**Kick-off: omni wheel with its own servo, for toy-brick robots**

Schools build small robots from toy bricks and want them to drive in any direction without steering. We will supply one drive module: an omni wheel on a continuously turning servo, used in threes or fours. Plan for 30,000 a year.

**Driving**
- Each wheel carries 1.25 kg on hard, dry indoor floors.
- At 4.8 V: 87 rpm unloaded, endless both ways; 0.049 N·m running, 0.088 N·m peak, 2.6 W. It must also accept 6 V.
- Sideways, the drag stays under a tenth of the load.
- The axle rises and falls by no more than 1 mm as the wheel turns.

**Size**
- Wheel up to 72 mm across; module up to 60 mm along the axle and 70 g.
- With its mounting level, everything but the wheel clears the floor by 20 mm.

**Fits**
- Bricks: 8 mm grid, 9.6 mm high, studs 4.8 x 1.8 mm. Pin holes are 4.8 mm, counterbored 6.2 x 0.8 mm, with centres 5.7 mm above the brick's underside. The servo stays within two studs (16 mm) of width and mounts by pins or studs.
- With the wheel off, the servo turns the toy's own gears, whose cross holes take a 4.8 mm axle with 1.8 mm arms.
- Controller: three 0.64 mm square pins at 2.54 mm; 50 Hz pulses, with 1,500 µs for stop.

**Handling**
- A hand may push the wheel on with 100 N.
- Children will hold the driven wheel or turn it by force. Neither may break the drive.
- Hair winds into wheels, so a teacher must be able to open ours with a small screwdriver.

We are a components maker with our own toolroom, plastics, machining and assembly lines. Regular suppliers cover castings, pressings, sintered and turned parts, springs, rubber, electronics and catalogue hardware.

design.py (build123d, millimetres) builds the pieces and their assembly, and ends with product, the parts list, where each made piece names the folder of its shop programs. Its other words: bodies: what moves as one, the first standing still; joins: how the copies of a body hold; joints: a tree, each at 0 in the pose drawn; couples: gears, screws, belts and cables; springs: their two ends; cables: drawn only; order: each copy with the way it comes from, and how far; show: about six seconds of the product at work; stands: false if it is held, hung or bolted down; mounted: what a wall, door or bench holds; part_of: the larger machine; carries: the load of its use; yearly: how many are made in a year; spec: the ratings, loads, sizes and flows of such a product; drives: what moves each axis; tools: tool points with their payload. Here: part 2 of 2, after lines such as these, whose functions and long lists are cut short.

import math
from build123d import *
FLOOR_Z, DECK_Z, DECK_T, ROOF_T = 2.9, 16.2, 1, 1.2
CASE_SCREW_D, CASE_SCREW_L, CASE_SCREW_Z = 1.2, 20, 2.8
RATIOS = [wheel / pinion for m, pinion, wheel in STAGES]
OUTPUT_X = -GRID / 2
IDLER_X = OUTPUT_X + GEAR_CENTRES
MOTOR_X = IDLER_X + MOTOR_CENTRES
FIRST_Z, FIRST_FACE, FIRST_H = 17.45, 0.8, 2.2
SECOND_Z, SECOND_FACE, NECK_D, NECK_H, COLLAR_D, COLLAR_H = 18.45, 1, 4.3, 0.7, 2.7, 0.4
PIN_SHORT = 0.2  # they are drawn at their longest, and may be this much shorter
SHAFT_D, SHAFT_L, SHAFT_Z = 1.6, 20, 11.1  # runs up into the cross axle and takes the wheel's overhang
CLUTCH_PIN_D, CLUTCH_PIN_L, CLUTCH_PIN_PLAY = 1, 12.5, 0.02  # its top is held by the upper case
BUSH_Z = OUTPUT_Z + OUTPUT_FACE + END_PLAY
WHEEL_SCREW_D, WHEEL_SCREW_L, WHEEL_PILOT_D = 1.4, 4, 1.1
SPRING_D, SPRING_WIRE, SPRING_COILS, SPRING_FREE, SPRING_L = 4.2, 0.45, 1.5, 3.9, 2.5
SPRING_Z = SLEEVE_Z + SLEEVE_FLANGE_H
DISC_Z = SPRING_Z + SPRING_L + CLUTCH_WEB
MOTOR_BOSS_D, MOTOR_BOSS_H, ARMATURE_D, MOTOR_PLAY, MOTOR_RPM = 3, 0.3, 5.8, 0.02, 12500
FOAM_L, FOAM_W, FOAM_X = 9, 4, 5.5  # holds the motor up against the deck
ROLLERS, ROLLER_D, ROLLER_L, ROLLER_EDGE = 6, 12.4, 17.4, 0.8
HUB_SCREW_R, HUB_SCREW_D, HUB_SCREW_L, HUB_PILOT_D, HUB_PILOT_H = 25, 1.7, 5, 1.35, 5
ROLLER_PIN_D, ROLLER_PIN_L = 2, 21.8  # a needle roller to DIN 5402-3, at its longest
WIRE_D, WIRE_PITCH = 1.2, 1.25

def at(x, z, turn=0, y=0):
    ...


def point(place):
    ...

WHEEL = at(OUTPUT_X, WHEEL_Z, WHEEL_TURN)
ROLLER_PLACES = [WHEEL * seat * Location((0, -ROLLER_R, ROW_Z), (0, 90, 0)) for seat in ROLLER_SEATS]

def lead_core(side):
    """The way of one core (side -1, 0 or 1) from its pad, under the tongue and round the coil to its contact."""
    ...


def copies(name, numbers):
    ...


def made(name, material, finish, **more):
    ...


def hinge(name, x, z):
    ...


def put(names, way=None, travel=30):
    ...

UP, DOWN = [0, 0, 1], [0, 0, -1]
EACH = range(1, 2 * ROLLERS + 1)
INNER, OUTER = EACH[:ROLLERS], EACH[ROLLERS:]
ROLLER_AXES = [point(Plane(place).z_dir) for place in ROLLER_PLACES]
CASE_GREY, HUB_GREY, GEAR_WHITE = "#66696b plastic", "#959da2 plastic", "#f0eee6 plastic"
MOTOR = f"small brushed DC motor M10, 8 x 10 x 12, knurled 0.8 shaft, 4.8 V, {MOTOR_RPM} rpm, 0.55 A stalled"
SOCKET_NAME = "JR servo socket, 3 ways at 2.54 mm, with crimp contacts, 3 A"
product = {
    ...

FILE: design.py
    "pieces": {
        **made("Middle case", "ABS", CASE_GREY),
        **made("Bottom cover", "ABS", CASE_GREY),
        **made("Upper case", "ABS", CASE_GREY),
        **made("Output bush", "acetal (POM)", GEAR_WHITE),
        **made("Board", "FR4", "green plastic"),
        **made("Motor pinion", "acetal (POM)", GEAR_WHITE),  # too fine to hob in brass
        **made("First gear", "PA6", GEAR_WHITE),  # nylon between two acetal gears, so that both fast meshes pair unlike plastics
        **made("Second gear", "acetal (POM)", GEAR_WHITE),
        **made("Clutch wheel", "acetal (POM)", GEAR_WHITE),
        **made("Clutch pinion", "acetal (POM)", GEAR_WHITE, set=True),
        **made("Output gear", "PA6-GF30", GEAR_WHITE),
        **made("Clutch sleeve", "brass C360", "brass"),
        **made("Clutch spring", "spring steel", "steel"),
        **made("Hub", "ABS", HUB_GREY),
        **made("Pin retainer", "ABS", HUB_GREY),
        **made("Drive insert", "acetal (POM)", HUB_GREY),
        **made("Roller core", "PP", "#1d1f20 plastic"),
        **made("Roller tread", "TPE", "#1a1d1e rubber"),
        "Case screw": {"bought": f"TAPPING {CASE_SCREW_D}x{CASE_SCREW_L}"},
        "Retainer screw": {"bought": f"TAPPING {HUB_SCREW_D}x{HUB_SCREW_L}"},
        "Wheel screw": {"bought": f"TAPPING {WHEEL_SCREW_D}x{WHEEL_SCREW_L}"},
        "Output shaft": {"bought": f"dowel pin {SHAFT_D} x {SHAFT_L}, length +0/-{PIN_SHORT}, hardened 58 HRC and ground",
                         "material": "bearing steel 100Cr6", "finish": "steel", "grams": 0.32},
        "Clutch pin": {"bought": f"dowel pin {CLUTCH_PIN_D} x {CLUTCH_PIN_L}, length +0/-{PIN_SHORT}, hardened 58 HRC and ground",
                       "material": "bearing steel 100Cr6", "finish": "steel", "grams": 0.08},
        "Foam pad": {"bought": f"self-adhesive foam pad {FOAM_L} x {FOAM_W} x 0.8", "material": "foam", "finish": "black foam", "grams": 0.003},
        "Roller pin": {"bought": f"loose needle roller {ROLLER_PIN_D} x {ROLLER_PIN_L}, DIN 5402-3, length h13, hardened and ground",
                       "material": "bearing steel 100Cr6", "finish": "steel", "grams": 0.54},
        "Motor can": {"bought": MOTOR, "material": "steel", "finish": "zinc steel", "grams": 2.2},
        "Motor cap": {"bought": MOTOR, "material": "PA6 with brass tabs", "finish": "black plastic", "grams": 0.2},
        "Motor rotor": {"bought": MOTOR, "material": "steel and copper", "finish": "copper", "grams": 1},
        "Socket housing": {"bought": SOCKET_NAME, "material": "PA6", "finish": "#1c2220 plastic", "grams": 0.22},
        "Socket contact": {"bought": SOCKET_NAME, "material": "brass", "finish": "brass", "grams": 0.06},
    },
    "bodies": {
        "servo": ["Middle case-1"],
        "wheel": ["Output gear-1", "Drive insert-1", "Wheel screw-1", "Hub-1",
                  *copies("Pin retainer", (1, 2)), *copies("Retainer screw", EACH), *copies("Roller pin", EACH)],
        "clutch": [f"Clutch {part}-1" for part in ("pinion", "wheel", "sleeve", "spring")],
        "second gear": ["Second gear-1"],
        "first gear": ["First gear-1"],
        "rotor": ["Motor rotor-1", "Motor pinion-1"],
        **{f"roller {n}": [f"Roller core-{n}", f"Roller tread-{n}"] for n in EACH},
    },
    "joins": [
        ["Output shaft-1", "Middle case-1", "press"],
        ["Clutch pin-1", "Middle case-1", "press"],
        ["Output bush-1", "Upper case-1", "press"],
        ["Motor pinion-1", "Motor rotor-1", "press"],
        ["Motor cap-1", "Board-1", "solder"],
        ["Foam pad-1", "Bottom cover-1", "glue"],
        ["Clutch pinion-1", "Clutch sleeve-1", "stake"],
        ["Drive insert-1", "Hub-1", "press"],
        ["Drive insert-1", "Output gear-1", "press"],
        *[[f"Roller tread-{n}", f"Roller core-{n}", "overmould"] for n in EACH],
    ],
    "joints": [
        hinge("wheel", OUTPUT_X, BUSH_Z),
        hinge("clutch", IDLER_X, DISC_Z),
        hinge("second gear", OUTPUT_X, SECOND_Z),
        hinge("first gear", IDLER_X, FIRST_Z),
        hinge("rotor", MOTOR_X, DECK_Z),
        *[{"name": f"roller {n}", "type": "hinge", "on": "wheel", "moves": f"roller {n}", "at": point(place), "axis": axis}
          for n, place, axis in zip(EACH, ROLLER_PLACES, ROLLER_AXES)],
    ],
    "couples": [
        {"follows": "clutch", "drive": "wheel", "ratio": -RATIOS[3], "between": ["Clutch pinion-1", "Output gear-1"]},
        {"follows": "second gear", "drive": "clutch", "ratio": -RATIOS[2], "between": ["Second gear-1", "Clutch wheel-1"]},
        {"follows": "first gear", "drive": "second gear", "ratio": -RATIOS[1], "between": ["First gear-1", "Second gear-1"]},
        {"follows": "rotor", "drive": "first gear", "ratio": -RATIOS[0], "between": ["Motor pinion-1", "First gear-1"]},
    ],
    "springs": [{"copy": "Clutch spring-1", "from": ["clutch", point(at(IDLER_X, SPRING_Z))], "to": ["clutch", point(at(IDLER_X, SPRING_Z + SPRING_L))]}],
    "drives": [{"joint": "wheel", "by": ["Motor can-1", "Motor rotor-1"], "rated": 0.049, "peak": 0.088,
                "speed": round(6 * MOTOR_RPM / math.prod(RATIOS)), "brake": False}],
    "tools": [{"on": "Hub-1", "at": point(WHEEL), "payload_kg": 1.25}],
    "carries": [{"on": [f"Roller tread-{OUTER[0]}"], "newtons": 12.3, "way": point(Plane(ROLLER_PLACES[ROLLERS]).y_dir)}],  # the floor, on the outer row
    # Supply: one rail, 4.8 V (up to 6) from the chassis, on the red core; brown is its return. 0.05 A unloaded, 0.24 A at rated torque, 0.55 A stalled.
    # Motor: H-bridge Q1 to Q4 (DMP3099L and AO3400A, 3.8 A) on the board, which is soldered straight to the motor's two tabs.
    # Heat: the self-resetting fuse F1 lies in series with the motor and against it, and cuts a stalled or hot motor off.
    # Command: 50 Hz pulses of 3.3 or 5 V on the orange core to a TTL input of controller U1; 1500 us stops the wheel. U1's program is left out
    # There is no brake, encoder, fan or stop button: the chassis switch cuts the rail.
    "cables": [{"d": WIRE_D, "finish": colour, "through": lead_core(side)}
               for side, colour in ((-1, "#e08a24 plastic"), (0, "#cc3322 plastic"), (1, "#3a2418 plastic"))],
    "order": [
        put(["Middle case-1"]),
        put(["Output shaft-1", "Clutch pin-1"], UP),
        {"group": "motor unit", "steps": [
            put(["Motor can-1", "Motor cap-1", "Motor rotor-1"]),
            put(["Motor pinion-1"], UP, 10),
            put(["Board-1"], DOWN, 10)]},
        put(["@motor unit"], DOWN),
        # The socket comes crimped on its lead, which is soldered to the board before the motor goes in
        put(["Socket housing-1", *copies("Socket contact", (1, 2, 3))], [1, 0, 0]),
        {"group": "cover", "steps": [put(["Bottom cover-1"]), put(["Foam pad-1"], UP, 15)]},
        put(["@cover"], DOWN),
        put(["First gear-1"], UP),
        put(["Second gear-1"], UP),
        {"group": "clutch", "steps": [
            put(["Clutch pinion-1"]),
            *[put([f"Clutch {part}-1"], DOWN, 15) for part in ("wheel", "spring", "sleeve")]]},
        put(["@clutch"], UP),
        put(["Output gear-1"], UP),
        {"group": "lid", "steps": [put(["Upper case-1"]), put(["Output bush-1"], DOWN, 15)]},
        put(["@lid"], UP),
        put(copies("Case screw", (1, 2, 3, 4)), DOWN),
        {"group": "wheel", "steps": [
            put(["Hub-1"]),
            put(["Drive insert-1"], UP),
            *[step for row, face, way in ((INNER, 1, DOWN), (OUTER, 2, UP)) for step in (
                *[step for n in row for step in (
                    {"group": f"roller {n}", "steps": [
                        put([f"Roller core-{n}"]),
                        put([f"Roller tread-{n}"], ROLLER_AXES[n - 1]),
                        put([f"Roller pin-{n}"], ROLLER_AXES[n - 1])]},
                    put([f"@roller {n}"], way))],
                put([f"Pin retainer-{face}"], way),
                put(copies("Retainer screw", row), way))]]},
        put(["@wheel"], UP),
        put(["Wheel screw-1"], UP),
    ],
    "show": [
        {"move": {"wheel": 360}, "seconds": 2},
        {"move": {f"roller {n}": 540 if n in OUTER else -540 for n in EACH}, "seconds": 1.5},
        {"move": {"wheel": 0, **{f"roller {n}": 0 for n in EACH}}, "seconds": 2.5},
    ],
    "spec": {"grams": 63.3, "volts": 4.8, "watts": 2.6,
             "loads": [{"joint": "wheel", "newton_metres": 0.088},
                       {"on": "Drive insert-1", "newtons": 100, "way": DOWN}],  # a hand pushes the wheel on
             "work": [{"drive": "rotor", "by": "motor", "out": "wheel", "travel": round(360 / math.prod(RATIOS), 2), "newtons": 49, "rated": 1.65}]},
}
